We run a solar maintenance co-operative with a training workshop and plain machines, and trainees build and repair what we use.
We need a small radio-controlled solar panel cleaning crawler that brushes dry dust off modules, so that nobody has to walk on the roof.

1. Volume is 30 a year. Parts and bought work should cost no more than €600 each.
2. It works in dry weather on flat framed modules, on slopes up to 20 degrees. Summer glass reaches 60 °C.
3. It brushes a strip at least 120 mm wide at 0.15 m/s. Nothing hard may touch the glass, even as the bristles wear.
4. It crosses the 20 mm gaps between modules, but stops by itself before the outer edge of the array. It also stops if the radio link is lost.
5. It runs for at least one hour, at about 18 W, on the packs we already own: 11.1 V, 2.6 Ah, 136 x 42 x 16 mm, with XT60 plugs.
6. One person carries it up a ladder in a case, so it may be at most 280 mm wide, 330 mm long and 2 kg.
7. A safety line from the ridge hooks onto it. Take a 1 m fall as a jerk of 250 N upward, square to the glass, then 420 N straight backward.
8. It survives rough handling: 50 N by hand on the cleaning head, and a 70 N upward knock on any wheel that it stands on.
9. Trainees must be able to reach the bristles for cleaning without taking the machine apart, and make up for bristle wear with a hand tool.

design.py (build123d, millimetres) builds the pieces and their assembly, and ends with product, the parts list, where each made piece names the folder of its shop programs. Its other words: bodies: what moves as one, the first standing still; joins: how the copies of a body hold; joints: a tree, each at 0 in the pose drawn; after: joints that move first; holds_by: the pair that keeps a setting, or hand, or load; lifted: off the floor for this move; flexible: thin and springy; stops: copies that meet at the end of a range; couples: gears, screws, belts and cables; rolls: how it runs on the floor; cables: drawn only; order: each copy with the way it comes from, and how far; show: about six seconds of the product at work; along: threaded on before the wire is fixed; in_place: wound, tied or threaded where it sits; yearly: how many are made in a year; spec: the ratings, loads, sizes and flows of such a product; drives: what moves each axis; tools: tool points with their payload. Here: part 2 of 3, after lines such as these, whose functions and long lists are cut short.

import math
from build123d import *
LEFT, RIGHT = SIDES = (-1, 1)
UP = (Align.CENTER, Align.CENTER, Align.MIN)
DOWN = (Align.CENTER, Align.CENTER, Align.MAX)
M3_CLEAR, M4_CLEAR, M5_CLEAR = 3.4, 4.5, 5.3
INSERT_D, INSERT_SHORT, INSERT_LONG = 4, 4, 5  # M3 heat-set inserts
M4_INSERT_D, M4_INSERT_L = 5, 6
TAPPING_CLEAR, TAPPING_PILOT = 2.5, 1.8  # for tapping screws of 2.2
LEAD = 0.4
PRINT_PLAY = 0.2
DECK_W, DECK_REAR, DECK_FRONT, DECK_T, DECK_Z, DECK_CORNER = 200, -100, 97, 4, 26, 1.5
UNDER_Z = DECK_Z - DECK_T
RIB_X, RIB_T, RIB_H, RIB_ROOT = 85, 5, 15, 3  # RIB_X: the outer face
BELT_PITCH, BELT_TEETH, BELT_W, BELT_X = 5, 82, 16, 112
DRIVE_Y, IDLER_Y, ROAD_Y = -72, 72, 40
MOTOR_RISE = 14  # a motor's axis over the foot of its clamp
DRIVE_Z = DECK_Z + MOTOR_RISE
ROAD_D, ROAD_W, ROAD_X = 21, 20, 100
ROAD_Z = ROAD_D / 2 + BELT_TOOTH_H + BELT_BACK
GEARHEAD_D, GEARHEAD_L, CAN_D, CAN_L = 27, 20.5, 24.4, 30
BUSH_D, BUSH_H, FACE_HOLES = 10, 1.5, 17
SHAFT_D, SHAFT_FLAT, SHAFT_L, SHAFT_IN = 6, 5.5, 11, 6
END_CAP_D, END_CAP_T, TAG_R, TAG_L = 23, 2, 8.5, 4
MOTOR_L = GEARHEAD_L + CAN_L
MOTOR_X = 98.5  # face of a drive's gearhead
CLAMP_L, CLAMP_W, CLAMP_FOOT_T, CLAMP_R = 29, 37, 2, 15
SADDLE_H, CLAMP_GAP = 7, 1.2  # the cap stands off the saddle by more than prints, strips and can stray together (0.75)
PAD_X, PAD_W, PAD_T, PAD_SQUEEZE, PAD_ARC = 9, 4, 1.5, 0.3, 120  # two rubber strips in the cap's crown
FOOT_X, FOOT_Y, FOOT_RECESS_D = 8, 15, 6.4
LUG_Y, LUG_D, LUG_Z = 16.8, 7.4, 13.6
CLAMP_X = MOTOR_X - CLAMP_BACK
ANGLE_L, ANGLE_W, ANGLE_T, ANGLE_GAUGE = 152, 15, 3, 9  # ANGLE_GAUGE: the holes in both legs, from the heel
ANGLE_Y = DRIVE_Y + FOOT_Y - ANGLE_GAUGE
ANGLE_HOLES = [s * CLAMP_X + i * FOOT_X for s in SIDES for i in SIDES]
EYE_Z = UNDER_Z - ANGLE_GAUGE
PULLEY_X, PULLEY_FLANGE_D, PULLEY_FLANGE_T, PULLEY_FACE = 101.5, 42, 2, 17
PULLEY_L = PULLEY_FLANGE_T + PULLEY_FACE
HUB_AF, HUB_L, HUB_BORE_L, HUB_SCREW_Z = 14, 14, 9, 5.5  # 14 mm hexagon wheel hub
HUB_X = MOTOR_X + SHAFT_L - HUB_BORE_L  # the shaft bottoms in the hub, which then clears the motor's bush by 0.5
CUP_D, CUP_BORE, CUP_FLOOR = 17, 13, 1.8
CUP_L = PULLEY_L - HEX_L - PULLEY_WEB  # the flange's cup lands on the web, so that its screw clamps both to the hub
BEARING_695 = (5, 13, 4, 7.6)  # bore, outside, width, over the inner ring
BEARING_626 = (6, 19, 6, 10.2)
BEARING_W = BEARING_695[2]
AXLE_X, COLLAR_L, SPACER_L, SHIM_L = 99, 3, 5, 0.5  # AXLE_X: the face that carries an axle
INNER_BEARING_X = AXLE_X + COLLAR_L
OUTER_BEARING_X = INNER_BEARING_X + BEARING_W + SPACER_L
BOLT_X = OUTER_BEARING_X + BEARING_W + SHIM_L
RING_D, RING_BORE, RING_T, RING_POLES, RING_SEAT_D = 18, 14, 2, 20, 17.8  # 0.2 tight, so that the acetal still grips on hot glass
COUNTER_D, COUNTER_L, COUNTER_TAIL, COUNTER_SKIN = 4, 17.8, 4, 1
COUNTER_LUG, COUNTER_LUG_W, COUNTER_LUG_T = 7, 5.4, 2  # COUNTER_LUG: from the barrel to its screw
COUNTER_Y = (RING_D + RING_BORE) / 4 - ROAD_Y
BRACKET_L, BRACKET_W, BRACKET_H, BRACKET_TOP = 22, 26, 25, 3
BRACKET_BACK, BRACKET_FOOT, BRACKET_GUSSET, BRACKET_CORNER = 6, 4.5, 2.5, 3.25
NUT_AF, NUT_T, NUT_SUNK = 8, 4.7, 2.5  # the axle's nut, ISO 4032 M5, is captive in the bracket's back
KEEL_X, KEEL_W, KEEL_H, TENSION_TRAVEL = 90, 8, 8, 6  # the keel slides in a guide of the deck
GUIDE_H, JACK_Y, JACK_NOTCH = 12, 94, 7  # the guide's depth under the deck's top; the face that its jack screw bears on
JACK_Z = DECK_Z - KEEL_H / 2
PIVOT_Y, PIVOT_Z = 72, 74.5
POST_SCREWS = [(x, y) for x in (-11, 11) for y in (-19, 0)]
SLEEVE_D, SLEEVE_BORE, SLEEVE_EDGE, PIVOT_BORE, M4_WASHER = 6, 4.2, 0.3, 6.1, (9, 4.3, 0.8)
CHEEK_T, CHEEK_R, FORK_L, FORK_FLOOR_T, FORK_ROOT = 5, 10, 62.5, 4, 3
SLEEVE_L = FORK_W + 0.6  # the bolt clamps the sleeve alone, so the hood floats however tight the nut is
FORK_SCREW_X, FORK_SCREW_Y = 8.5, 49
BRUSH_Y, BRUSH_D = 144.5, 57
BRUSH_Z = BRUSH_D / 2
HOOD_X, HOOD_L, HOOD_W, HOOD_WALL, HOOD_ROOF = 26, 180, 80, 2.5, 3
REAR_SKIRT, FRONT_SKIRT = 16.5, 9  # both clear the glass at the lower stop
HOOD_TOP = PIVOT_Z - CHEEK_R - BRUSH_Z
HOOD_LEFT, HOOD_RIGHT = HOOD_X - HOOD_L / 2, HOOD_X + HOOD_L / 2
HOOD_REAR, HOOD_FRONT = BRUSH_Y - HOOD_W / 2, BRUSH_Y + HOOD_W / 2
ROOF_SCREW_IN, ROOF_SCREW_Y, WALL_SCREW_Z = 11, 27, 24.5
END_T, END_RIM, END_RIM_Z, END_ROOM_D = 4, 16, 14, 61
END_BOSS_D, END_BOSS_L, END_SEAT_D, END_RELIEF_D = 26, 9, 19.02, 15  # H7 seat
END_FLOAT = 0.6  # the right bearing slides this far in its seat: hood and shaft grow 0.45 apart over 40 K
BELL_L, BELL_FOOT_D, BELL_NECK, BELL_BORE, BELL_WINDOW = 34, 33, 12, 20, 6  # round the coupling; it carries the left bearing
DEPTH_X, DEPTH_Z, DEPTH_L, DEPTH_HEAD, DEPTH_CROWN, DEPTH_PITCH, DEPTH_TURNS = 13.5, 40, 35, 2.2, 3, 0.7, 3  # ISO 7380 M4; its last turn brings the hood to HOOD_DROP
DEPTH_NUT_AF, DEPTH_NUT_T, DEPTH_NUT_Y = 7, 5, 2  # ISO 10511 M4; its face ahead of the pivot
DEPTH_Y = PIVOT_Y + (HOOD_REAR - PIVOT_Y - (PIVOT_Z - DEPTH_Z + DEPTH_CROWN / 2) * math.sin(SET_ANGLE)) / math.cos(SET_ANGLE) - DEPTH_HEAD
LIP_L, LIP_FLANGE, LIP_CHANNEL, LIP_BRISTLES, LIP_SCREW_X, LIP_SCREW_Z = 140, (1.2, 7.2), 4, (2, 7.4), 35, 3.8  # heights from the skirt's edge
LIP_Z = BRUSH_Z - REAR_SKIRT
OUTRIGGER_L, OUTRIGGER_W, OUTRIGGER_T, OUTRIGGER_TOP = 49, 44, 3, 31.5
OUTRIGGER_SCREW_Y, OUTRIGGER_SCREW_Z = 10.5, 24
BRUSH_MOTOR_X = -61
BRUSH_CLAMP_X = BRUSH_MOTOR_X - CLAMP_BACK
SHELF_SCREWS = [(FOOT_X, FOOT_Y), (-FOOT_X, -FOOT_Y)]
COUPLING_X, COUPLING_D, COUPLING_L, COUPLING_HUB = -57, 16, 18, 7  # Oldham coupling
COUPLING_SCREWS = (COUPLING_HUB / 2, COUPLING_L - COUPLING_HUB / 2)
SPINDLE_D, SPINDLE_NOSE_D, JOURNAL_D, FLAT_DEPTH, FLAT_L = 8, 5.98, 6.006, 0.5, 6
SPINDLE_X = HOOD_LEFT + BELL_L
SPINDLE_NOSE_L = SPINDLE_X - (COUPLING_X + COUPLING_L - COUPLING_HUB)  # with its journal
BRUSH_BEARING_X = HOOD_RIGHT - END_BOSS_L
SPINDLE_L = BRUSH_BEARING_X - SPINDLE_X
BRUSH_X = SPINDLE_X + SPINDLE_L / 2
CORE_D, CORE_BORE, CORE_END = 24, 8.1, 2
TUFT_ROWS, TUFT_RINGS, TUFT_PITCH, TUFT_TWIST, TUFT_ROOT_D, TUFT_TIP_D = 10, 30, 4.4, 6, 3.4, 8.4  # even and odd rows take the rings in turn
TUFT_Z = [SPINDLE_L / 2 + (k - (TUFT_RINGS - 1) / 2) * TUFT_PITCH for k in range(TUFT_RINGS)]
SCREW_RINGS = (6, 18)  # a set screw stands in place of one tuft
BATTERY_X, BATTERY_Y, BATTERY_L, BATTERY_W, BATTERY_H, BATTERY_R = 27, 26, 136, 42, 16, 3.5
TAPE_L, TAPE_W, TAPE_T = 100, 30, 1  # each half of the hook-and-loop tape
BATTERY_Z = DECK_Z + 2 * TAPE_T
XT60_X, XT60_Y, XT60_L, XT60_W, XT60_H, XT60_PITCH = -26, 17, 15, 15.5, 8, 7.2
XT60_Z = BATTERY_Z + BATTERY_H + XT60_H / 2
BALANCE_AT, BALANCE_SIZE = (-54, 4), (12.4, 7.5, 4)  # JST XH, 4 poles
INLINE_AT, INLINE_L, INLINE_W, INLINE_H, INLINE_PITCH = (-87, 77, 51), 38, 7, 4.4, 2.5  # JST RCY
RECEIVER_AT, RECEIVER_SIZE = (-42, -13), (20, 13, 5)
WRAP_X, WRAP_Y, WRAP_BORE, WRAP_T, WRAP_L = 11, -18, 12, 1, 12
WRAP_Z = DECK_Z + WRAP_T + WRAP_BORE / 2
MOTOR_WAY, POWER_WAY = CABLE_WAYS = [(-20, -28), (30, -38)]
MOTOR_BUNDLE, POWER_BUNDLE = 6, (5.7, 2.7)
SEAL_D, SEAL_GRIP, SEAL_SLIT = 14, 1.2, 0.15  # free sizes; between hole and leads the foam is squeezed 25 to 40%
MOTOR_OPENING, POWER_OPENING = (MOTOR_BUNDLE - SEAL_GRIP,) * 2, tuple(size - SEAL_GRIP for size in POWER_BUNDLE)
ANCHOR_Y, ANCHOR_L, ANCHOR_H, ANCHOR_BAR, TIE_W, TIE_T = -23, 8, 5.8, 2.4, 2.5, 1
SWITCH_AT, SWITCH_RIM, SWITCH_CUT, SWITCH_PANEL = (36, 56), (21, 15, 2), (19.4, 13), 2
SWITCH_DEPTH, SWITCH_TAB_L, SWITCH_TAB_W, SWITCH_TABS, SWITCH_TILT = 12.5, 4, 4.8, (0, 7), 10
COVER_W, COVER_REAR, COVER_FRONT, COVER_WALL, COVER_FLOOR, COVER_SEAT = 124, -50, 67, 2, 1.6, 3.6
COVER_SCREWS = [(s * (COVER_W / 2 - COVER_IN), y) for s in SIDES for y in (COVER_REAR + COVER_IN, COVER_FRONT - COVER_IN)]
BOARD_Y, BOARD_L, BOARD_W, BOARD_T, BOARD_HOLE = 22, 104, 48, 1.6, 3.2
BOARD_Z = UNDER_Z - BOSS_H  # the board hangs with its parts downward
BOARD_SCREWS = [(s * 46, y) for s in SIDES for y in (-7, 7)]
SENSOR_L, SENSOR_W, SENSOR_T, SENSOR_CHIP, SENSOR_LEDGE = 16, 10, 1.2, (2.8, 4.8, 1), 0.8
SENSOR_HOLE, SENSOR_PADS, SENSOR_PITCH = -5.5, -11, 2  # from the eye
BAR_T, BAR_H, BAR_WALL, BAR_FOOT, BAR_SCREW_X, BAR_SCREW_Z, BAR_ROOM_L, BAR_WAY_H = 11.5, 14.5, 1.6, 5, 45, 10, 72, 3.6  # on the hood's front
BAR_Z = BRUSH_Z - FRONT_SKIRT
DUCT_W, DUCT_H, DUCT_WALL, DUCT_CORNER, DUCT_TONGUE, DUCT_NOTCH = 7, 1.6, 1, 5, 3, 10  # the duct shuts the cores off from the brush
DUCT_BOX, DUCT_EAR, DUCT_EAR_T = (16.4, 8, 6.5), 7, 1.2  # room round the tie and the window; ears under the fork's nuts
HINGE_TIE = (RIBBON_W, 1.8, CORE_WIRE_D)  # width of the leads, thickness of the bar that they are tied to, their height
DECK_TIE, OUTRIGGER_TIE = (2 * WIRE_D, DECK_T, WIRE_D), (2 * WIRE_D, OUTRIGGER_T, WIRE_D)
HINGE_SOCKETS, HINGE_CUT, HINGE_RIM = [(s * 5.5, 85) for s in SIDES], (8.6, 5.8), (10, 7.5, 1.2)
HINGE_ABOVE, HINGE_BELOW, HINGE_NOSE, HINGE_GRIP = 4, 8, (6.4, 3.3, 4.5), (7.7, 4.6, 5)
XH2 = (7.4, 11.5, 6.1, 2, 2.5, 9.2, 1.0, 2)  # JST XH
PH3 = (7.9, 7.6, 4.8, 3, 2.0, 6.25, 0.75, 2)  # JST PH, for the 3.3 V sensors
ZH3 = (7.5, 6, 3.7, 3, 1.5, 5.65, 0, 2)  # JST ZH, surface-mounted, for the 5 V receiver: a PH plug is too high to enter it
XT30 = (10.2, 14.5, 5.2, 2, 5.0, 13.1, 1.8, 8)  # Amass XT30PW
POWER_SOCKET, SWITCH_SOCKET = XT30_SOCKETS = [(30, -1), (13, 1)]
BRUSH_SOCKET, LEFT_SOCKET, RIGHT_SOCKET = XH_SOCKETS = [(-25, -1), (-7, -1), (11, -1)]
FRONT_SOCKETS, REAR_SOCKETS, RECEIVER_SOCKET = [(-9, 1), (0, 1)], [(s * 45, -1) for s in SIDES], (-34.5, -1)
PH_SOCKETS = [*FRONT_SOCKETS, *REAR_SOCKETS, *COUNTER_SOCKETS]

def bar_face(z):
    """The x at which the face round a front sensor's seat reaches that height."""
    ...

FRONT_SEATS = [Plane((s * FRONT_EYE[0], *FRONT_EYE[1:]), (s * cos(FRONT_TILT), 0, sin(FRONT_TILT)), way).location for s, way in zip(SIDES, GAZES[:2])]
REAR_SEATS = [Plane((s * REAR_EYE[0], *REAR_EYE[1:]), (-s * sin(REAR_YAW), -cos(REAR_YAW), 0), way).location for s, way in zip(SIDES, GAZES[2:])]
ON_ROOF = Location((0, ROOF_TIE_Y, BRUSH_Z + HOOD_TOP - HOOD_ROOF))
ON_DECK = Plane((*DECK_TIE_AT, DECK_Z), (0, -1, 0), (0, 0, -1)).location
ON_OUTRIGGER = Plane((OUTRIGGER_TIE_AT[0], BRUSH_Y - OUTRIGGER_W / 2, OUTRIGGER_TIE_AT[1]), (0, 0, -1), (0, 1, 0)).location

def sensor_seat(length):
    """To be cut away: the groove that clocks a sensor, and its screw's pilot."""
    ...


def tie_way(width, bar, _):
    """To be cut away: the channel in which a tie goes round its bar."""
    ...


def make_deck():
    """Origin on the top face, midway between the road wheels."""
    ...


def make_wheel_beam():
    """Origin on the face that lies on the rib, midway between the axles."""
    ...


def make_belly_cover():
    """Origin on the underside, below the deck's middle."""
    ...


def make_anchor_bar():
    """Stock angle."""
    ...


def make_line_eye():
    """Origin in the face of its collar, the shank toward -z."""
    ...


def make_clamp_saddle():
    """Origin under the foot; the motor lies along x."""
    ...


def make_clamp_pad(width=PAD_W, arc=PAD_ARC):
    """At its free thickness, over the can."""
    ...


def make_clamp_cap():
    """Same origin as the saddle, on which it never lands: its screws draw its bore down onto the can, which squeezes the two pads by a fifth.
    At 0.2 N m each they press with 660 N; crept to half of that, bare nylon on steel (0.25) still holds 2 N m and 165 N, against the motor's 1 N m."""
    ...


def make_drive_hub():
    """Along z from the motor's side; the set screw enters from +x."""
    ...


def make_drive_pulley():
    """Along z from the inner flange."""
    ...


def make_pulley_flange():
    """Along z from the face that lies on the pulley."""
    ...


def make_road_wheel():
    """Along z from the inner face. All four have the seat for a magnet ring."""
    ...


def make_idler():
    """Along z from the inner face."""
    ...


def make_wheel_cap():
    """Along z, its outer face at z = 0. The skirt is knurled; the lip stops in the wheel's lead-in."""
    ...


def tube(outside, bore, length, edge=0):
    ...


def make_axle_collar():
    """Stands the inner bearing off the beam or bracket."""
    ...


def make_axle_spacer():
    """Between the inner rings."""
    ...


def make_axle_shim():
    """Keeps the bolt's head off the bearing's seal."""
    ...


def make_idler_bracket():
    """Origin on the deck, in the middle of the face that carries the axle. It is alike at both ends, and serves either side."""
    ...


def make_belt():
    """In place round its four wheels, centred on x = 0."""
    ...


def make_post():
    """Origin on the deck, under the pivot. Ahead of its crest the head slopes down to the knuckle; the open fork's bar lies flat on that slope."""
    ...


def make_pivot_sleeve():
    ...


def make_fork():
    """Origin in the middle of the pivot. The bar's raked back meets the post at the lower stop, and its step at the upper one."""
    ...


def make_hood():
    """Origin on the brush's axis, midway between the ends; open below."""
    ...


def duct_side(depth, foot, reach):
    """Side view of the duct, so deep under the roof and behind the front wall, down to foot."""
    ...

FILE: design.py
def make_lead_duct():
    """A channel that is laid over the sensors' cores, along the roof and down the front wall."""
    front, ceiling, foot = HOOD_W / 2 - HOOD_WALL, HOOD_TOP - HOOD_ROOF, BAR_WALL - FRONT_SKIRT
    width, length, depth = DUCT_BOX
    with BuildPart() as duct:
        with BuildSketch(Plane.YZ):
            Polygon(*duct_side(DUCT_H + DUCT_WALL, foot, DUCT_CORNER + DUCT_WALL / 2), align=None)
            with Locations((front, foot)):
                Rectangle(HOOD_WALL + DUCT_TONGUE, DUCT_WALL, align=(Align.MIN, Align.MIN))
        extrude(amount=DUCT_W / 2 + DUCT_WALL, both=True)
        with Locations((0, PRINT_PLAY - front, ceiling)):
            Box(width + 2 * DUCT_WALL, length + DUCT_WALL, depth + DUCT_WALL, align=(Align.CENTER, Align.MIN, Align.MAX))
        with BuildSketch(Plane.XY.offset(ceiling)):
            with Locations((0, PIVOT_Y + FORK_SCREW_Y - BRUSH_Y)):
                SlotCenterToCenter(2 * FORK_SCREW_X, DUCT_EAR)
                with GridLocations(2 * FORK_SCREW_X, 0, 2, 1):
                    Circle(M3_CLEAR / 2, mode=Mode.SUBTRACT)
        extrude(amount=-DUCT_EAR_T)
        with BuildSketch(Plane.YZ):
            Polygon(*duct_side(DUCT_H, foot + DUCT_WALL, DUCT_CORNER), align=None)
        extrude(amount=DUCT_W / 2, both=True, mode=Mode.SUBTRACT)
        with Locations((0, PRINT_PLAY - front, ceiling)):
            Box(width, length, depth, align=(Align.CENTER, Align.MIN, Align.MAX), mode=Mode.SUBTRACT)
    return duct.part


def make_dust_lip():
    """Origin in the middle of the skirt's inner edge."""
    with BuildPart() as lip:
        with BuildSketch(Plane.YZ):
            Rectangle(*LIP_FLANGE, align=(Align.MIN, Align.MIN))
            Rectangle(LIP_CHANNEL, LIP_CHANNEL, align=(Align.MIN, Align.MAX))
            with Locations((LIP_CHANNEL / 2, -LIP_CHANNEL)):
                Rectangle(*LIP_BRISTLES, align=(Align.CENTER, Align.MAX))
        extrude(amount=LIP_L / 2, both=True)
        with Locations(*[Location((s * LIP_SCREW_X, 0, LIP_SCREW_Z), (90, 0, 0)) for s in SIDES]):
            Hole(M3_CLEAR / 2, LIP_CHANNEL)
    return lip.part


def make_sensor_bar():
    """Origin in the middle of the edge between its back and its underside. The leads are laid into its open back.."""
    seat, top = sensor_seat(1.5 * SENSOR_L), BAR_Z + BAR_H
    foot, tip = bar_face(BAR_Z), bar_face(top - BAR_WALL)
    with BuildPart() as bar:
        with BuildSketch(Plane.XZ):
            Polygon((-foot, 0), (foot, 0), (tip, BAR_H - BAR_WALL), (tip, BAR_H), (-tip, BAR_H), (-tip, BAR_H - BAR_WALL), align=None)
        extrude(amount=-BAR_T)
        with Locations(*[Pos(0, -HOOD_FRONT, -BAR_Z) * place for place in FRONT_SEATS]):
            add(seat, mode=Mode.SUBTRACT)
        with Locations((0, 0, BAR_WALL)):
            Box(2 * tip, BAR_T - BAR_WALL, BAR_WAY_H, align=(Align.CENTER, Align.MIN, Align.MIN), mode=Mode.SUBTRACT)
            Box(BAR_ROOM_L, BAR_T - BAR_WALL, BAR_H - 2 * BAR_WALL, align=(Align.CENTER, Align.MIN, Align.MIN), mode=Mode.SUBTRACT)
        with Locations(*[Location((s * BAR_SCREW_X, BAR_T, BAR_SCREW_Z), (-90, 0, 0)) for s in SIDES]):
            CounterBoreHole(M3_CLEAR / 2, 3, BAR_T - BAR_FOOT, BAR_T)
    return bar.part


def end_plate():
    """What both ends of the hood share: origin on the brush's axis in the outer face, the rim toward +x."""
    width, top = HOOD_W - 2 * (HOOD_WALL + PRINT_PLAY), HOOD_TOP - HOOD_ROOF
    with BuildPart() as plate:
        with BuildSketch(Plane.YZ):
            with Locations((0, top)):
                Rectangle(width, top - END_RIM_Z, align=(Align.CENTER, Align.MAX))
            Circle(END_ROOM_D / 2, mode=Mode.SUBTRACT)
        extrude(amount=END_RIM)
        chamfer([e for e in plate.faces().sort_by(Axis.X)[-1].edges() if abs(e.center().Y) > width / 2 - 0.01 or e.center().Z > top - 0.01], 0.8)
        with BuildSketch(Plane.YZ):
            Polygon((-width / 2, top), (-width / 2, -FRONT_SKIRT), (width / 2, -FRONT_SKIRT), (width / 2, top), align=None)
            Circle(END_BOSS_D / 2)
        extrude(amount=END_T)
        with Locations(*[(ROOF_SCREW_IN, s * ROOF_SCREW_Y, top) for s in SIDES]):
            Cylinder(INSERT_D / 2, INSERT_LONG + 1.5, align=DOWN, mode=Mode.SUBTRACT)
        with Locations(*[(ROOF_SCREW_IN, s * width / 2, WALL_SCREW_Z) for s in SIDES]):
            Cylinder(TAPPING_PILOT / 2, 16, rotation=(90, 0, 0), mode=Mode.SUBTRACT)
    return plate.part


def make_motor_end():
    """The gearhead's pilot and the seat of a 626 bearing lie in line in one bell."""
    blank, floor, pilot = end_plate(), BELL_L - BEARING_626[2], GEARHEAD_D / 2 + PRINT_PLAY
    seat, relief, bore = END_SEAT_D / 2, END_RELIEF_D / 2, BELL_BORE / 2
    with BuildPart() as plate:
        add(blank)
        with BuildSketch(Plane.XY):
            Polygon((0, 0), (BELL_L, 0), (BELL_L, END_BOSS_D / 2), (BELL_NECK, END_BOSS_D / 2), (END_T, BELL_FOOT_D / 2), (0, BELL_FOOT_D / 2), align=None)
        revolve(axis=Axis.X)
        with BuildSketch(Plane.XY):
            Polygon((0, 0), (BELL_L, 0), (BELL_L, seat + LEAD), (BELL_L - LEAD, seat), (floor, seat), (floor, relief), (floor - 1, relief), (floor - 1 - bore + relief, bore),
                    (BELL_NECK, bore), (END_T, pilot), (LEAD, pilot), (0, pilot + LEAD), align=None)
        revolve(axis=Axis.X, mode=Mode.SUBTRACT)
        with BuildSketch():  # a key reaches the coupling's screws from below
            with Locations((COUPLING_X + COUPLING_L / 2 - HOOD_LEFT, 0)):
                SlotCenterToCenter(COUPLING_L - COUPLING_HUB, BELL_WINDOW)
        extrude(amount=-BELL_FOOT_D, mode=Mode.SUBTRACT)
        with BuildSketch(Plane.YZ):
            with Locations(*[(s * OUTRIGGER_SCREW_Y, OUTRIGGER_SCREW_Z) for s in SIDES]):
                Circle(M3_CLEAR / 2)
        extrude(amount=END_T, mode=Mode.SUBTRACT)
    return plate.part


def make_bearing_end():
    """Seat for a 626 bearing."""
    blank, floor = end_plate(), END_BOSS_L - BEARING_626[2] - END_FLOAT
    with BuildPart() as plate:
        add(blank)
        with Locations(Location((0, 0, 0), (0, 90, 0))):
            Cylinder(END_BOSS_D / 2, END_BOSS_L, align=UP)
        with BuildSketch(Plane.XY):
            r = END_SEAT_D / 2
            Polygon((floor - 0.9, 0), (END_BOSS_L, 0), (END_BOSS_L, r + LEAD), (END_BOSS_L - LEAD, r), (floor, r), (floor, END_RELIEF_D / 2), (floor - 0.9, END_RELIEF_D / 2), align=None)
        revolve(axis=Axis.X, mode=Mode.SUBTRACT)
    return plate.part


def make_outrigger():
    """Origin on the brush's axis, in the face that lies on the hood's end."""
    shelf, way = MOTOR_RISE + OUTRIGGER_T, tie_way(*OUTRIGGER_TIE)
    with BuildPart() as outrigger:
        with BuildSketch(Plane.XZ):
            Polygon((0, MOTOR_RISE), (0, OUTRIGGER_TOP), (-OUTRIGGER_T, OUTRIGGER_TOP), (-OUTRIGGER_L, shelf), (-OUTRIGGER_L, MOTOR_RISE), align=None)
        extrude(amount=OUTRIGGER_W / 2, both=True)
        with Locations((-OUTRIGGER_T, 0, shelf)):
            Box(OUTRIGGER_L, OUTRIGGER_W - 2 * OUTRIGGER_T, OUTRIGGER_TOP, align=(Align.MAX, Align.CENTER, Align.MIN), mode=Mode.SUBTRACT)
        with Locations(*[(BRUSH_CLAMP_X - HOOD_LEFT + x, y, MOTOR_RISE) for x, y in SHELF_SCREWS]):
            Cylinder(M3_CLEAR / 2, OUTRIGGER_T, align=UP, mode=Mode.SUBTRACT)
        with Locations(*[(0, s * OUTRIGGER_SCREW_Y, OUTRIGGER_SCREW_Z) for s in SIDES]):
            Cylinder(M3_CLEAR / 2, 2 * OUTRIGGER_T, rotation=(0, 90, 0), mode=Mode.SUBTRACT)
        with Locations(Pos(-HOOD_LEFT, -BRUSH_Y, -BRUSH_Z) * ON_OUTRIGGER):
            add(way, mode=Mode.SUBTRACT)
    return outrigger.part


# ---------------------------------------------------------------- brush

def make_coupling():
    """Along z from the motor's end. It takes 1 mm of offset and 3 degrees."""
    with BuildPart() as coupling:
        Cylinder(COUPLING_D / 2, COUPLING_HUB, align=UP)
        Hole(SHAFT_D / 2 + 0.01)
        chamfer(coupling.edges().filter_by(GeomType.CIRCLE).group_by(Axis.Z)[0], LEAD)
        mirror(about=Plane.XY.offset(COUPLING_L / 2))
        with Locations((0, 0, COUPLING_L / 2)):
            Cylinder(COUPLING_D / 2 - LEAD, COUPLING_L - 2 * COUPLING_HUB)  # the disc
            Cylinder(SHAFT_D / 2 + LEAD, COUPLING_L - 2 * COUPLING_HUB, mode=Mode.SUBTRACT)
        with Locations(*[Location((0, 0, z), (0, 90, 0)) for z in COUPLING_SCREWS]):
            Cylinder(1.5, COUPLING_D, align=UP, mode=Mode.SUBTRACT)  # M3
    return coupling.part


def spindle_flats():
    """Where the set screws bear on the brush shaft: z and the flat's distance from the axis."""
    return [(COUPLING_X + COUPLING_SCREWS[1] - SPINDLE_X, SHAFT_D / 2 - FLAT_DEPTH), *[(TUFT_Z[k], SPINDLE_D / 2 - FLAT_DEPTH) for k in SCREW_RINGS]]


def make_brush_shaft():
    """Along z from the shoulder at the left bearing."""
    with BuildPart() as shaft:
        Cylinder(SPINDLE_D / 2, SPINDLE_L, align=UP)
        Cylinder(SPINDLE_NOSE_D / 2, SPINDLE_NOSE_L, align=DOWN)
        with Locations((0, 0, -BEARING_626[2]), (0, 0, SPINDLE_L)):
            Cylinder(JOURNAL_D / 2, BEARING_626[2], align=UP)  # k5 seats
        ends = shaft.edges().filter_by(GeomType.CIRCLE).group_by(Axis.Z)
        chamfer(ends[0] + ends[-1], LEAD)
        with Locations(*[(r, 0, z) for z, r in spindle_flats()]):
            Box(2, SPINDLE_D, FLAT_L, align=(Align.MIN, Align.CENTER, Align.CENTER), mode=Mode.SUBTRACT)
    return shaft.part


def make_brush():
    """Nylon tufts in helical rows on a tube, each row sweeping the gaps of the one before; same origin as its shaft."""
    reach = math.sqrt((BRUSH_D / 2) ** 2 - (TUFT_TIP_D / 2) ** 2)
    with BuildPart() as tuft:
        with BuildSketch():
            with BuildLine():
                Polyline((reach, TUFT_TIP_D / 2), (CORE_D / 2 - 1, TUFT_ROOT_D / 2), (CORE_D / 2 - 1, 0), (BRUSH_D / 2, 0))
                RadiusArc((BRUSH_D / 2, 0), (reach, TUFT_TIP_D / 2), -BRUSH_D / 2)
            make_face()
        revolve(axis=Axis.X)
    angles = [(k, ((k - SCREW_RINGS[0]) * TUFT_TWIST + row * 360 // TUFT_ROWS) % 360) for k in range(TUFT_RINGS) for row in range(k % 2, TUFT_ROWS, 2)]
    with BuildPart() as brush:
        with Locations((0, 0, CORE_END)):
            Cylinder(CORE_D / 2, SPINDLE_L - 2 * CORE_END, align=UP)
        Hole(CORE_BORE / 2, SPINDLE_L)
        with Locations(*[Location((0, 0, TUFT_Z[k]), (0, 90, 0)) for k in SCREW_RINGS]):
            Cylinder(1.5, CORE_D, align=UP, mode=Mode.SUBTRACT)  # M3
        with Locations(*[Location((0, 0, TUFT_Z[k]), (0, 0, a)) for k, a in angles if a or k not in SCREW_RINGS]):
            add(tuft.part)
    return brush.part


# ---------------------------------------------------------------- gear motor (bought): along z from the gearhead's face

def make_motor_case():
    with BuildPart() as case:
        Cylinder(GEARHEAD_D / 2, GEARHEAD_L, align=DOWN)
        chamfer(case.edges().filter_by(GeomType.CIRCLE), LEAD)
        Cylinder(CAN_D / 2, MOTOR_L, align=DOWN)
        Cylinder(BUSH_D / 2, BUSH_H, align=UP)
        with Locations((0, 0, -MOTOR_L)):
            Cylinder(END_CAP_D / 2, END_CAP_T, align=UP, mode=Mode.SUBTRACT)
        Hole(SHAFT_D / 2 + 0.03, SHAFT_IN)
        with GridLocations(0, FACE_HOLES, 1, 2):
            Hole(1.5, 5)  # M3
    return case.part


def make_motor_end_cap():
    with BuildPart() as cap:
        with Locations((0, 0, -MOTOR_L)):
            Cylinder(END_CAP_D / 2, END_CAP_T, align=UP)
            Cylinder(3.2, 1.5, align=DOWN)  # rear bearing
            with GridLocations(2 * TAG_R, 0, 2, 1):
                Box(0.5, 2.5, TAG_L, align=DOWN)  # solder tags
        with Locations((0, 0, -MOTOR_L - 1.5)):
            Hole(1, 0.8)
    return cap.part


def make_motor_shaft():
    with BuildPart() as shaft:
        with Locations((0, 0, -SHAFT_IN)):
            Cylinder(SHAFT_D / 2, SHAFT_IN + SHAFT_L, align=UP)
        chamfer(shaft.edges().group_by(Axis.Z)[-1], LEAD)
        with Locations((SHAFT_FLAT - SHAFT_D / 2, 0, BUSH_H + 1)):
            Box(2, SHAFT_D, SHAFT_L, align=(Align.MIN, Align.CENTER, Align.MIN), mode=Mode.SUBTRACT)
    return shaft.part


# ---------------------------------------------------------------- electrics

def pin_offsets(kind):
    poles, pitch = kind[3:5]
    return [(k - (poles - 1) / 2) * pitch for k in range(poles)]


def board_sockets():
    return [*[(XT30, s) for s in XT30_SOCKETS], *[(XH2, s) for s in XH_SOCKETS], *[(PH3, s) for s in PH_SOCKETS]]


def make_control_board():
    """The bare board, parts toward +z."""
    with BuildPart() as board:
        with BuildSketch():
            RectangleRounded(BOARD_L, BOARD_W, 2)
            with Locations(*BOARD_SCREWS):
                Circle(BOARD_HOLE / 2, mode=Mode.SUBTRACT)
            for kind, (x, edge) in board_sockets():
                with Locations(*[(u - x, edge * (BOARD_W / 2 - kind[5])) for u in pin_offsets(kind)]):
                    Circle(kind[6] / 2, mode=Mode.SUBTRACT)
        extrude(amount=BOARD_T)
    return board.part


def make_socket(kind):
    """Origin on the board, in the middle of the mouth, which faces +y."""
    width, depth, height, _, _, pins, hole, _ = kind
    with BuildPart() as socket:
        Box(width, depth, height, align=(Align.CENTER, Align.MAX, Align.MIN))
        with Locations((0, 0, height / 2)):
            Box(width - 1.4, 9, height - 1.4, mode=Mode.SUBTRACT)
        with Locations((0, 0, height)):
            Box(1.6, 9, 2, mode=Mode.SUBTRACT)  # keyway
        if hole:
            with Locations(*[(u, -pins, 0) for u in pin_offsets(kind)]):
                Cylinder(hole / 2 - 0.05, BOARD_T + 1, align=DOWN)
    return socket.part


def make_plug(kind):
    width, _, height, *_, length = kind
    with BuildPart() as plug:
        with Locations((0, 0, height / 2)):
            Box(width - 1.5, 4.5, height - 1.5, align=(Align.CENTER, Align.MAX, Align.CENTER))
            Box(width - 0.2, length, height - 0.2, align=(Align.CENTER, Align.MIN, Align.CENTER))
            Box(1.4, 4, height / 2 - 0.1, align=(Align.CENTER, Align.MAX, Align.MIN))  # key
    return plug.part


def make_edge_sensor():
    """Origin on its back, behind the eye, which looks along +z.."""
    with BuildPart() as sensor:
        with Locations((SENSOR_HOLE, 0, 0)):
            Box(SENSOR_L, SENSOR_W, SENSOR_T, align=UP)
            Hole(TAPPING_CLEAR / 2)
        with Locations((0, 0, SENSOR_T)):
            Box(*SENSOR_CHIP, align=UP)
        with Locations(*[(0, s * SENSOR_CHIP[1] / 4, SENSOR_T + SENSOR_CHIP[2]) for s in SIDES]):
            Hole(0.5, 0.3)  # emitter and receiver
    return sensor.part


def make_hinge_socket():
    """Origin on the deck, its mouth upward."""
    width, depth = (size - 0.3 for size in HINGE_CUT)
    with BuildPart() as socket:
        Box(*HINGE_RIM, align=UP)
        with Locations((0, 0, -HINGE_BELOW)):
            Box(width, depth, HINGE_BELOW + HINGE_ABOVE, align=UP)
        with BuildSketch(Plane.YZ):  # catches
            end = depth / 2 - 0.05
            Polygon((end, -SWITCH_PANEL), (end, 1 - HINGE_BELOW), (end + 0.65, -SWITCH_PANEL), align=None)
            mirror(about=Plane.YZ)
        extrude(amount=2, both=True)
        with Locations((0, 0, HINGE_ABOVE)):
            Box(HINGE_NOSE[0] + 0.1, HINGE_NOSE[1] + 0.1, HINGE_NOSE[2], align=DOWN, mode=Mode.SUBTRACT)
            Box(1.6, depth, HINGE_ABOVE - HINGE_RIM[2], align=(Align.CENTER, Align.MIN, Align.MAX), mode=Mode.SUBTRACT)  # keyway
    return socket.part


def make_hinge_plug():
    """Origin on the socket's mouth."""
    with BuildPart() as plug:
        Box(*HINGE_GRIP, align=UP)
        Box(*HINGE_NOSE, align=DOWN)
        Box(1.4, HINGE_GRIP[1] / 2, HINGE_ABOVE - 2 * HINGE_RIM[2], align=(Align.CENTER, Align.MIN, Align.MAX))  # key
    return plug.part


def make_track_counter():
    """Origin on the rib's inner face, the barrel toward +z."""
    with BuildPart() as counter:
        with Locations((0, 0, -COUNTER_TAIL)):
            Cylinder(COUNTER_D / 2, COUNTER_TAIL + COUNTER_L, align=UP)
        chamfer(counter.edges().group_by(Axis.Z)[-1], LEAD)
        with BuildSketch():
            with Locations((0, COUNTER_LUG / 2)):
                SlotCenterToCenter(COUNTER_LUG, COUNTER_LUG_W, rotation=90)
            with Locations((0, COUNTER_LUG)):
                Circle(TAPPING_CLEAR / 2, mode=Mode.SUBTRACT)
        extrude(amount=-COUNTER_LUG_T)
    return counter.part


def make_switch_housing():
    """Origin on the deck."""
    with BuildPart() as housing:
        Box(*SWITCH_RIM, align=UP)
        fillet(housing.edges().filter_by(Axis.Z), 1)
        Box(SWITCH_CUT[0] - 0.3, SWITCH_CUT[1] - 0.3, SWITCH_DEPTH, align=DOWN)
        with BuildSketch(Plane.XZ):  # catches
            end = SWITCH_CUT[0] / 2 - 0.2
            Polygon((end, -SWITCH_PANEL), (end, -SWITCH_DEPTH * 0.65), (end + 0.75, -SWITCH_PANEL), align=None)
            mirror(about=Plane.YZ)
        extrude(amount=2, both=True)
        with Locations((0, 0, -4.6)):
            Box(SWITCH_CUT[0] - 2.4, SWITCH_CUT[1] - 1.7, SWITCH_DEPTH, align=UP, mode=Mode.SUBTRACT)
        with Locations((0, 0, SWITCH_RIM[2] / 2)):
            Cylinder(0.65, SWITCH_CUT[1] - 0.8, rotation=(90, 0, 0), mode=Mode.SUBTRACT)
        with Locations(*[(x, 0, -SWITCH_DEPTH) for x in SWITCH_TABS]):
            Box(0.8, SWITCH_TAB_W, SWITCH_TAB_L, align=DOWN)  # solder lugs
    return housing.part


def make_switch_rocker():
    """Level, about its pivot."""
    r = SWITCH_CUT[0] / 2 - 1.4
    with BuildPart() as rocker:
        with BuildSketch(Plane.XZ):
            Circle(r)
            edge = 1 + r * math.tan(math.radians(SWITCH_TILT))
            Polygon((0, 1), (-r, edge), (-r, -2), (r, -2), (r, edge), align=None, mode=Mode.INTERSECT)
        extrude(amount=SWITCH_CUT[1] / 2 - 1, both=True)
        Cylinder(0.6, SWITCH_CUT[1] - 0.9, rotation=(90, 0, 0))
    return rocker.part


def block(length, width, height, edge=0):
    with BuildPart() as part:
        Box(length, width, height, align=UP)
        if edge:
            fillet(part.edges(), edge)
    return part.part


def make_battery():
    return block(BATTERY_L, BATTERY_W, BATTERY_H, BATTERY_R)


def make_xt60(nose):
    """Half of an XT60 pair, from the mating face: toward -x the one with the nose, or toward +x the one that takes it."""
    with BuildPart() as plug:
        with BuildSketch(Plane.YZ) as section:
            Rectangle(XT60_W, XT60_H)
            chamfer(section.vertices().group_by(Axis.X)[-1], 2)  # the key
        extrude(amount=XT60_L * (-1 if nose else 1))
        with BuildSketch(Plane.YZ) as section:
            Rectangle(XT60_W - 2, XT60_H - 2)
            chamfer(section.vertices().group_by(Axis.X)[-1], 1.5)
        extrude(amount=7, mode=Mode.ADD if nose else Mode.SUBTRACT)
    return plug.part


def make_inline_plug():
    """A mated JST RCY pair, along y."""
    with BuildPart() as plug:
        Box(INLINE_W - 1.4, INLINE_L, INLINE_H - 1.2)
        with Locations((0, 2, 0)):
            Box(INLINE_W, INLINE_L * 0.6, INLINE_H)
        fillet(plug.edges().filter_by(Axis.Y), 0.6)
    return plug.part


def make_cable_wrap():
    """Round the hank, along x, on a self-adhesive foot."""
    with BuildPart() as wrap:
        with BuildSketch(Plane.YZ):
            Circle(WRAP_BORE / 2 + WRAP_T - 0.2)
            with Locations((0, -WRAP_BORE / 2 - WRAP_T / 2)):
                Rectangle(WRAP_BORE, WRAP_T)
            Circle(WRAP_BORE / 2 - 0.1, mode=Mode.SUBTRACT)
        extrude(amount=WRAP_L / 2, both=True)
    return wrap.part


def cable_seal(length, width):
    """A foam disc, slit so that it goes round the leads after their plugs have passed the deck."""
    with BuildPart() as seal:
        with BuildSketch():
            Circle(SEAL_D / 2)
            if length > width:
                SlotOverall(length, width, mode=Mode.SUBTRACT)
            else:
                Circle(width / 2, mode=Mode.SUBTRACT)
            Rectangle(SEAL_SLIT, SEAL_D, align=(Align.CENTER, Align.MIN), mode=Mode.SUBTRACT)
        extrude(amount=DECK_T)
    return seal.part


def make_motor_seal():
    return cable_seal(*MOTOR_OPENING)


def make_power_seal():
    return cable_seal(*POWER_OPENING)


def cable_tie(width, bar, leads):
    """Closed round a bar and the leads that lie on it; origin between the two."""
    with BuildPart() as tie:
        with BuildSketch(Plane.XZ):
            with Locations((0, (bar - leads) / 2)):
                RectangleRounded(width + 2 * TIE_T, bar + leads + 2 * TIE_T, TIE_T)
                Rectangle(width, bar + leads, mode=Mode.SUBTRACT)
        extrude(amount=TIE_W / 2, both=True)
        with Locations((width / 2, 0, 0)):
            Box(4.7, 4.7, 3.6, align=(Align.MIN, Align.CENTER, Align.MAX))  # ratchet head
    return tie.part

def make_cable_tie():
    """For the battery leads."""
    return cable_tie(POWER_BUNDLE[0], ANCHOR_BAR, POWER_BUNDLE[1])


# ---------------------------------------------------------------- standard parts

def make_pan_screw(d, length):
    """ISO 7045, and the tapping screw of 2.2."""
    head, high = {2.2: (4.2, 1.8), 3: (5.6, 2.4), 4: (8, 3.1)}[d]
    with BuildPart() as screw:
        Cylinder(head / 2, high, align=UP)
        fillet(screw.edges().group_by(Axis.Z)[-1], high * 0.55)
        Cylinder(d / 2, length, align=DOWN)
        chamfer(screw.edges().group_by(Axis.Z)[0], d * 0.12)
        with BuildSketch(Plane.XY.offset(high)):
            Rectangle(head * 0.5, d * 0.2)
            Rectangle(d * 0.2, head * 0.5)
        extrude(amount=-high * 0.6, mode=Mode.SUBTRACT)
    return screw.part


def make_socket_screw(kind, d, length):
    """ISO 4762 "cap", ISO 7380 "button", ISO 10642 "sunk" or ISO 4026 "set"."""
    r, tip = d / 2, d * 0.12
    head = {"cap": [(r, 0), (0.875 * d, 0), (0.875 * d, 0.9 * d), (0.79 * d, d), (0, d)],
            "button": [(r, 0), (0.95 * d, 0), (0.95 * d, 0.08 * d), (0.86 * d, 0.22 * d), (0.38 * d, 0.55 * d), (0, 0.55 * d)],
            "sunk": [(r, -0.62 * d), (1.12 * d, 0), (0, 0)],
            "set": [(r, 0), (0, 0)]}[kind]
    with BuildPart() as screw:
        with BuildSketch(Plane.XZ):
            Polygon((0, -length), (r - tip, -length), (r, tip - length), *head, align=None)
        revolve(axis=Axis.Z)
        with BuildSketch(Plane.XY.offset(head[-1][1])):
            RegularPolygon(d * {"set": 0.25, "cap": 0.375}.get(kind, 0.3), 6, major_radius=False)
        extrude(amount=-0.38 * d, mode=Mode.SUBTRACT)
    return screw.part


def make_lock_nut(d):
    """ISO 10511."""
    flats, body, high = {3: (5.5, 2.4, 4), 4: (7, 3.2, 5), 5: (8, 4.7, 6.2)}[d]
    with BuildPart() as nut:
        Cylinder(flats * 0.47, high, align=UP)
        fillet(nut.edges().group_by(Axis.Z)[-1], d * 0.13)
        with BuildSketch():
            RegularPolygon(flats / 2, 6, major_radius=False)
        extrude(amount=body)
        Hole(d / 2)
    return nut.part


def make_axle_nut():
    """ISO 4032 M5."""
    with BuildPart() as nut:
        with BuildSketch():
            RegularPolygon(NUT_AF / 2, 6, major_radius=False, rotation=30)
        extrude(amount=NUT_T)
        Hole(2.5)
    return nut.part


def make_insert(length, outside=INSERT_D):
    with BuildPart() as insert:
        Cylinder(outside / 2, length, align=DOWN)
        Hole((outside - 1) / 2)
    return insert.part


def make_inner_ring(bearing):
    bore, _, width, over = bearing
    return tube(over, bore, width)


def make_outer_ring(bearing):
    _, outside, width, over = bearing
    return tube(outside, over + 0.1, width, 0.3)


# ---------------------------------------------------------------- places

def outward(side, x, y, z):
    """A piece's z points away from the middle of the robot, at that distance from it."""
    return Location((side * x, y, z), (0, side * 90, 0))


def inward(side, x, y, z):
    return Location((side * x, y, z), (0, -side * 90, 0))


def hanging(x, y, z):
    return Location((x, y, z), (180, 0, 0))


def facing(side, x, y, z):
    """A piece's x points away from the middle of the robot."""
    return Location((side * x, y, z), (0, 0, 90 - side * 90))


def forward(x, y, z):
    """A piece's z points ahead."""
    return Location((x, y, z), (-90, 0, 0))


def on_brush(x):
    return outward(RIGHT, x, BRUSH_Y, BRUSH_Z)


def on_board(x, edge):
    return Location((x, BOARD_Y + edge * BOARD_W / 2, BOARD_Z - BOARD_T), (0, 180, 90 - edge * 90))


def set_screw(z, flat, length):
    """On a piece that lies along z: the tip bears on a flat at that distance along +x."""
    return Location((flat + length, 0, z), (0, 90, 0))


ROAD_AXLES = [(s, y, ROAD_Z) for s in SIDES for y in (-ROAD_Y, ROAD_Y)]
IDLER_AXLES = [(s, IDLER_Y, DRIVE_Z) for s in SIDES]
AXLES = ROAD_AXLES + IDLER_AXLES
BEARINGS = [outward(s, x, y, z) for s, y, z in AXLES for x in (INNER_BEARING_X, OUTER_BEARING_X)]
MOTORS = [outward(s, MOTOR_X, DRIVE_Y, DRIVE_Z) for s in SIDES]
HUBS = [outward(s, HUB_X, DRIVE_Y, DRIVE_Z) for s in SIDES]
PULLEYS = [outward(s, PULLEY_X, DRIVE_Y, DRIVE_Z) for s in SIDES]
CLAMPS = [*[Location((s * CLAMP_X, DRIVE_Y, DECK_Z)) for s in SIDES], hanging(BRUSH_CLAMP_X, BRUSH_Y, BRUSH_Z + MOTOR_RISE)]
REAR_FEET, FRONT_FEET = [[(x, DRIVE_Y + row * FOOT_Y) for x in ANGLE_HOLES] for row in SIDES]
COUNTERS = [outward(s, RIB_X - RIB_T, COUNTER_Y, ROAD_Z) for s in SIDES]
LIP_BOLTS = [(BRUSH_X + s * LIP_SCREW_X, LIP_Z + LIP_SCREW_Z) for s in SIDES]
SHELF_FEET = [(BRUSH_CLAMP_X + x, BRUSH_Y + y) for x, y in SHELF_SCREWS]
BELLY_BOSSES = [(x, BOARD_Y + y) for x, y in BOARD_SCREWS]
BRUSH_BEARINGS = [on_brush(SPINDLE_X - BEARING_626[2]), on_brush(BRUSH_BEARING_X)]
ROOF_Z = BRUSH_Z + HOOD_TOP
HOOD_CORNERS = [(x, s) for x in (HOOD_LEFT + ROOF_SCREW_IN, HOOD_RIGHT - ROOF_SCREW_IN) for s in SIDES]
FORK_FEET = [(s * FORK_SCREW_X, PIVOT_Y + FORK_SCREW_Y) for s in SIDES]
OUTRIGGER_BOLTS = [(BRUSH_Y + s * OUTRIGGER_SCREW_Y, BRUSH_Z + OUTRIGGER_SCREW_Z) for s in SIDES]
FLAT_R = SHAFT_FLAT - SHAFT_D / 2

if __name__ == "__main__":
    beam, saddle, clamp_cap, pad, belt = make_wheel_beam(), make_clamp_saddle(), make_clamp_cap(), make_clamp_pad(), make_belt()
    case, end_cap, shaft = make_motor_case(), make_motor_end_cap(), make_motor_shaft()
    hub, pulley, flange = make_drive_hub(), make_drive_pulley(), make_pulley_flange()
    wheel, wheel_cap, idler, bracket = make_road_wheel(), make_wheel_cap(), make_idler(), make_idler_bracket()
    collar, spacer, shim = make_axle_collar(), make_axle_spacer(), make_axle_shim()
    inner_ring, outer_ring = make_inner_ring(BEARING_695), make_outer_ring(BEARING_695)
    m3x6, m3x10, m3x12, m3x16, tapping = *[make_pan_screw(3, length) for length in (6, 10, 12, 16)], make_pan_screw(2.2, 9.5)
    sunk, hub_screw = make_socket_screw("sunk", 3, 8), make_socket_screw("button", 3, 8)
    road_bolt, idler_bolt = make_socket_screw("button", 5, 45), make_socket_screw("button", 5, 25)
    set4, set8 = make_socket_screw("set", 3, 4), make_socket_screw("set", 3, 8)
    m3_nut, m4_nut, m5_nut = make_lock_nut(3), make_lock_nut(4), make_lock_nut(5)
    m4_washer, m5_washer, axle_nut = tube(*M4_WASHER), tube(10, 5.3, 1), make_axle_nut()
    lock_screw, jack_screw, sensor_screw = make_socket_screw("button", 4, 20), make_socket_screw("button", 3, 16), make_pan_screw(2.2, 6.5)
    short_insert, long_insert, m4_insert = make_insert(INSERT_SHORT), make_insert(INSERT_LONG), make_insert(M4_INSERT_L, M4_INSERT_D)
    brush_inner, brush_outer = make_inner_ring(BEARING_626), make_outer_ring(BEARING_626)
    sensor, tape, counter, magnet = make_edge_sensor(), block(TAPE_L, TAPE_W, TAPE_T), make_track_counter(), tube(RING_D, RING_BORE, RING_T, 0.2)
    hinge_socket, hinge_plug = make_hinge_socket(), make_hinge_plug()
    power_socket, power_plug = make_socket(XT30), make_plug(XT30)
    xh_socket, xh_plug, ph_socket, ph_plug = make_socket(XH2), make_plug(XH2), make_socket(PH3), make_plug(PH3)

    assembly = Compound(children=[
        Location((0, 0, DECK_Z)) * make_deck(),  # Deck-1
        *[facing(s, RIB_X, 0, ROAD_Z) * beam for s in SIDES],  # Wheel beam

        *[place * saddle for place in CLAMPS],  # Clamp saddle
        *[place * clamp_cap for place in CLAMPS],  # Clamp cap
        *[place * Pos(s * PAD_X, 0, 0) * pad for place in CLAMPS for s in SIDES],  # Clamp pad
        *[place * Pos(0, s * LUG_Y, SADDLE_H) * long_insert for place in CLAMPS for s in SIDES],  # Clamp insert
        *[place * Pos(0, s * LUG_Y, LUG_Z) * m3x12 for place in CLAMPS for s in SIDES],  # Clamp screw
        *[Location((x, y, DECK_Z + CLAMP_FOOT_T)) * m3x12 for x, y in REAR_FEET],  # Foot screw
        *[hanging(x, y, UNDER_Z) * m3_nut for x, y in REAR_FEET],  # Foot nut
        Location((0, ANGLE_Y, UNDER_Z), (0, 180, 0)) * make_anchor_bar(),  # Anchor bar-1
        *[Location((x, y, DECK_Z + CLAMP_FOOT_T)) * m3x16 for x, y in FRONT_FEET],  # Anchor screw
        *[hanging(x, y, UNDER_Z - ANGLE_T) * m3_nut for x, y in FRONT_FEET],  # Anchor nut
        Location((0, ANGLE_Y, EYE_Z), (90, 0, 0)) * make_line_eye(),  # Line eye-1
        forward(0, ANGLE_Y + ANGLE_T, EYE_Z) * m5_nut,  # Eye nut-1
        *[place * case for place in MOTORS],  # Drive motor
        *[place * end_cap for place in MOTORS],  # Drive motor end cap
        *[place * shaft for place in MOTORS],  # Drive motor shaft
        *[place * hub for place in HUBS],  # Drive hub
        *[place * set_screw(HUB_SCREW_Z, FLAT_R, 4) * set4 for place in HUBS],  # Hub set screw
        *[place * pulley for place in PULLEYS],  # Drive pulley
        PULLEYS[0] * Pos(0, 0, PULLEY_L) * flange,  # Olive flange-1
        PULLEYS[1] * Pos(0, 0, PULLEY_L) * flange,  # Grey flange-1
        *[place * Pos(0, 0, PULLEY_L - CUP_L + CUP_FLOOR) * hub_screw for place in PULLEYS],  # Hub screw

        *[outward(s, ROAD_X, y, z) * wheel for s, y, z in ROAD_AXLES],  # Road wheel
        *[outward(s, ROAD_X + ROAD_W, y, z) * wheel_cap for s, y, z in ROAD_AXLES],  # Wheel cap
        *[outward(s, ROAD_X, -ROAD_Y, ROAD_Z) * magnet for s in SIDES],  # Magnet ring
        *[place * counter for place in COUNTERS],  # Track counter
        *[place * Location((0, COUNTER_LUG, -COUNTER_LUG_T), (180, 0, 0)) * sensor_screw for place in COUNTERS],  # Counter screw
        *[outward(s, INNER_BEARING_X, y, z) * idler for s, y, z in IDLER_AXLES],  # Idler
        *[place * inner_ring for place in BEARINGS],  # Wheel bearing inner ring
        *[place * outer_ring for place in BEARINGS],  # Wheel bearing outer ring
        *[outward(s, AXLE_X, y, z) * collar for s, y, z in AXLES],  # Axle collar
        *[outward(s, INNER_BEARING_X + BEARING_W, y, z) * spacer for s, y, z in AXLES],  # Axle spacer
        *[outward(s, BOLT_X - SHIM_L, y, z) * shim for s, y, z in AXLES],  # Axle shim
        *[outward(s, BOLT_X, y, z) * road_bolt for s, y, z in ROAD_AXLES],  # Wheel bolt
        *[inward(s, RIB_X - RIB_T, y, z) * m5_washer for s, y, z in ROAD_AXLES],  # Wheel washer
        *[inward(s, RIB_X - RIB_T - 1, y, z) * m5_nut for s, y, z in ROAD_AXLES],  # Wheel nut
        *[outward(s, BOLT_X, y, z) * idler_bolt for s, y, z in IDLER_AXLES],  # Idler bolt
        *[facing(s, AXLE_X, IDLER_Y, DECK_Z) * bracket for s in SIDES],  # Idler bracket
        *[inward(s, AXLE_X - BRACKET_BACK + NUT_SUNK, y, z) * axle_nut for s, y, z in IDLER_AXLES],  # Idler nut
        *[Location((s * KEEL_X, IDLER_Y, DECK_Z + BRACKET_FOOT)) * m4_insert for s in SIDES],  # Bracket insert
        *[hanging(s * KEEL_X, IDLER_Y, DECK_Z - GUIDE_H) * m4_washer for s in SIDES],  # Bracket washer
        *[hanging(s * KEEL_X, IDLER_Y, DECK_Z - GUIDE_H - M4_WASHER[2]) * lock_screw for s in SIDES],  # Bracket screw
        *[forward(s * KEEL_X, IDLER_Y + BRACKET_W / 2, JACK_Z) * long_insert for s in SIDES],  # Jack insert
        *[forward(s * KEEL_X, JACK_Y, JACK_Z) * jack_screw for s in SIDES],  # Jack screw
        *[Location((s * BELT_X, 0, 0)) * belt for s in SIDES],  # Track belt

        Location((0, PIVOT_Y, DECK_Z)) * make_post(),  # Post-1
        *[hanging(x, PIVOT_Y + y, DECK_Z) * long_insert for x, y in POST_SCREWS],  # Post insert
        *[hanging(x, PIVOT_Y + y, UNDER_Z) * m3x10 for x, y in POST_SCREWS],  # Post screw
        Location((DEPTH_X, PIVOT_Y + DEPTH_NUT_Y, DEPTH_Z), (90, 0, 0)) * m4_nut,  # Depth nut-1
        forward(DEPTH_X, DEPTH_Y, DEPTH_Z) * make_socket_screw("button", 4, DEPTH_L),  # Depth screw-1
        Location((0, PIVOT_Y, PIVOT_Z)) * make_fork(),  # Fork-1
        inward(LEFT, SLEEVE_L / 2, PIVOT_Y, PIVOT_Z) * make_pivot_sleeve(),  # Pivot sleeve-1
        *[outward(s, SLEEVE_L / 2, PIVOT_Y, PIVOT_Z) * m4_washer for s in SIDES],  # Pivot washer
        outward(LEFT, SLEEVE_L / 2 + M4_WASHER[2], PIVOT_Y, PIVOT_Z) * make_socket_screw("cap", 4, 60),  # Pivot bolt-1
        outward(RIGHT, SLEEVE_L / 2 + M4_WASHER[2], PIVOT_Y, PIVOT_Z) * m4_nut,  # Pivot nut-1
        *[Location((x, y, ROOF_Z + FORK_FLOOR_T)) * m3x16 for x, y in FORK_FEET],  # Fork screw
        *[hanging(x, y, ROOF_Z - HOOD_ROOF - DUCT_EAR_T) * m3_nut for x, y in FORK_FEET],  # Fork nut

        Location((HOOD_X, BRUSH_Y, BRUSH_Z)) * make_hood(),  # Hood-1
        Location((HOOD_LEFT, BRUSH_Y, BRUSH_Z)) * make_motor_end(),  # Motor end-1
        Location((HOOD_RIGHT, BRUSH_Y, BRUSH_Z), (0, 0, 180)) * make_bearing_end(),  # Bearing end-1
        *[Location((x, BRUSH_Y + s * ROOF_SCREW_Y, ROOF_Z - HOOD_ROOF)) * long_insert for x, s in HOOD_CORNERS],  # Roof insert
        *[Location((x, BRUSH_Y + s * ROOF_SCREW_Y, ROOF_Z - 0.04)) * sunk for x, s in HOOD_CORNERS],  # Roof screw
        *[Location((x, BRUSH_Y + s * HOOD_W / 2, BRUSH_Z + WALL_SCREW_Z), (-s * 90, 0, 0)) * tapping for x, s in HOOD_CORNERS],  # Wall screw
        Location((HOOD_LEFT, BRUSH_Y, BRUSH_Z)) * make_outrigger(),  # Outrigger-1
        *[Location((HOOD_LEFT - OUTRIGGER_T, y, z), (0, -90, 0)) * m3x12 for y, z in OUTRIGGER_BOLTS],  # Outrigger screw
        *[Location((HOOD_LEFT + END_T, y, z), (0, 90, 0)) * m3_nut for y, z in OUTRIGGER_BOLTS],  # Outrigger nut
        *[hanging(x, y, BRUSH_Z + MOTOR_RISE - CLAMP_FOOT_T) * m3x10 for x, y in SHELF_FEET],  # Shelf screw
        *[Location((x, y, BRUSH_Z + MOTOR_RISE + OUTRIGGER_T)) * m3_nut for x, y in SHELF_FEET],  # Shelf nut
        on_brush(BRUSH_MOTOR_X) * case,  # Brush motor-1
        on_brush(BRUSH_MOTOR_X) * end_cap,  # Brush motor end cap-1
        on_brush(BRUSH_MOTOR_X) * shaft,  # Brush motor shaft-1
        on_brush(COUPLING_X) * make_coupling(),  # Coupling-1
        *[on_brush(COUPLING_X) * set_screw(z, FLAT_R, 4) * set4 for z in COUPLING_SCREWS],  # Coupling set screw
        on_brush(SPINDLE_X) * make_brush_shaft(),  # Brush shaft-1
        on_brush(SPINDLE_X) * make_brush(),  # Brush-1
        *[on_brush(SPINDLE_X) * set_screw(z, r, 8) * set8 for z, r in spindle_flats()[1:]],  # Brush set screw
        *[place * brush_inner for place in BRUSH_BEARINGS],  # Brush bearing inner ring
        *[place * brush_outer for place in BRUSH_BEARINGS],  # Brush bearing outer ring
        Location((BRUSH_X, HOOD_REAR + HOOD_WALL, LIP_Z)) * make_dust_lip(),  # Dust lip-1
        *[Location((x, HOOD_REAR, z), (90, 0, 0)) * m3x10 for x, z in LIP_BOLTS],  # Lip screw
        *[forward(x, HOOD_REAR + HOOD_WALL + LIP_FLANGE[0], z) * m3_nut for x, z in LIP_BOLTS],  # Lip nut
        Location((0, BRUSH_Y, BRUSH_Z)) * make_lead_duct(),  # Lead duct-1
        Location((0, HOOD_FRONT, BAR_Z)) * make_sensor_bar(),  # Sensor bar-1
        *[forward(s * BAR_SCREW_X, HOOD_FRONT + BAR_FOOT, BAR_Z + BAR_SCREW_Z) * m3x12 for s in SIDES],  # Bar screw
        *[Location((s * BAR_SCREW_X, HOOD_FRONT - HOOD_WALL, BAR_Z + BAR_SCREW_Z), (90, 0, 0)) * m3_nut for s in SIDES],  # Bar nut

        Location((0, BOARD_Y, BOARD_Z), (0, 180, 0)) * make_control_board(),  # Control board-1
        *[on_board(*spot) * power_socket for spot in XT30_SOCKETS],  # Power socket
        *[on_board(*spot) * power_plug for spot in XT30_SOCKETS],  # Power plug
        *[on_board(*spot) * xh_socket for spot in XH_SOCKETS],  # XH socket
        *[on_board(*spot) * xh_plug for spot in XH_SOCKETS],  # XH plug
        *[on_board(*spot) * ph_socket for spot in PH_SOCKETS],  # PH socket
        *[on_board(*spot) * ph_plug for spot in PH_SOCKETS],  # PH plug
        on_board(*RECEIVER_SOCKET) * make_socket(ZH3),  # ZH socket-1
        on_board(*RECEIVER_SOCKET) * make_plug(ZH3),  # ZH plug-1
        *[Location((x, y, DECK_Z)) * hinge_socket for x, y in HINGE_SOCKETS],  # Hinge socket
        *[Location((x, y, DECK_Z + HINGE_ABOVE)) * hinge_plug for x, y in HINGE_SOCKETS],  # Hinge plug
        *[place * sensor for place in FRONT_SEATS + REAR_SEATS],  # Edge sensor
        *[place * Pos(SENSOR_HOLE, 0, SENSOR_T) * sensor_screw for place in FRONT_SEATS + REAR_SEATS],  # Sensor screw
        *[hanging(x, y, BOARD_Z) * short_insert for x, y in BELLY_BOSSES],  # Board insert
        *[hanging(x, y, BOARD_Z - BOARD_T) * m3x6 for x, y in BELLY_BOSSES],  # Board screw
        Location((0, 0, UNDER_Z - RIB_H)) * make_belly_cover(),  # Belly cover-1
        *[hanging(x, y, UNDER_Z - RIB_H + COVER_SEAT) * long_insert for x, y in COVER_SCREWS],  # Cover insert
        *[hanging(x, y, UNDER_Z - RIB_H + 0.04) * sunk for x, y in COVER_SCREWS],  # Cover screw
        Location((*MOTOR_WAY, UNDER_Z)) * make_motor_seal(),  # Motor seal-1
        Location((*POWER_WAY, UNDER_Z)) * make_power_seal(),  # Power seal-1
        Location((POWER_WAY[0], ANCHOR_Y, UNDER_Z - ANCHOR_H)) * make_cable_tie(),  # Cable tie-1
        ON_ROOF * cable_tie(*HINGE_TIE),  # Hinge tie-1
        ON_DECK * cable_tie(*DECK_TIE),  # Deck tie-1
        ON_OUTRIGGER * cable_tie(*OUTRIGGER_TIE),  # Outrigger tie-1
        Location((*SWITCH_AT, DECK_Z)) * make_switch_housing(),  # Main switch-1
        Location((*SWITCH_AT, DECK_Z + SWITCH_RIM[2] / 2), (0, SWITCH_TILT, 0)) * make_switch_rocker(),  # Main switch rocker-1
        Location((*RECEIVER_AT, DECK_Z)) * block(*RECEIVER_SIZE, 0.8),  # Receiver-1
        Location((WRAP_X, WRAP_Y, WRAP_Z)) * make_cable_wrap(),  # Cable wrap-1
        Location((BATTERY_X, BATTERY_Y, DECK_Z)) * tape,  # Hook tape-1
        Location((BATTERY_X, BATTERY_Y, DECK_Z + TAPE_T)) * tape,  # Loop tape-1
        Location((BATTERY_X, BATTERY_Y, BATTERY_Z)) * make_battery(),  # Battery-1
        Location((XT60_X, XT60_Y, XT60_Z)) * make_xt60(True),  # Battery plug-1
        Location((XT60_X, XT60_Y, XT60_Z)) * make_xt60(False),  # Harness plug-1
        Location((*BALANCE_AT, DECK_Z)) * block(*BALANCE_SIZE, 0.4),  # Balance plug-1
        Location(INLINE_AT) * make_inline_plug(),  # Inline plug-1
    ])


# ---------------------------------------------------------------- wiring

RED, BLACK = "#c4282e rubber", "black rubber"
CORES = (RED, BLACK, "#e0cf8e rubber")  # supply, ground, signal
EAST, WEST, AHEAD, ASTERN, RISING, FALLING = (1, 0, 0), (-1, 0, 0), (0, 1, 0), (0, -1, 0), (0, 0, 1), (0, 0, -1)


def cable(d, finish, *way):
    """way: points (x, y, z), or (x, y, z, direction); from "hood" on they move with the hood."""
    body, spots = "chassis", []
    for spot in way:
        if isinstance(spot, str):
            body = spot
        else:
            spots.append((body, Vector(spot[:3]), spot[3] if len(spot) > 3 else None))
    through = []
    for k, (body, at, heading) in enumerate(spots):
        chords = [spots[i + 1][1] - spots[i][1] for i in (k - 1, k) if 0 <= i < len(spots) - 1]
        heading = Vector(heading) if heading else sum((c / c.dot(c) for c in chords), Vector())
        through.append([body, [round(v, 2) for v in at], [round(v, 3) for v in heading.normalized()]])
    return {"d": d, "finish": finish, "through": through}


def plug_end(kind, socket, pole):
    """Where a lead leaves its plug on the board; pole 0 is pin 1."""
    x, edge = socket
    return x + edge * pin_offsets(kind)[pole], BOARD_Y + edge * (BOARD_W / 2 + kind[7]), BOARD_Z - BOARD_T - kind[2] / 2, (0, edge, 0)


def up_through(start, way, dx, dy):
    """From a plug, back under the deck and up through one of its holes."""
    x, y, bend = way[0] + dx, way[1] + dy, UNDER_Z - 1 - start[2]
    return [start, (x, y + bend, start[2], ASTERN), (x, y, UNDER_Z - 1, RISING), (x, y, DECK_Z + 1, RISING)]
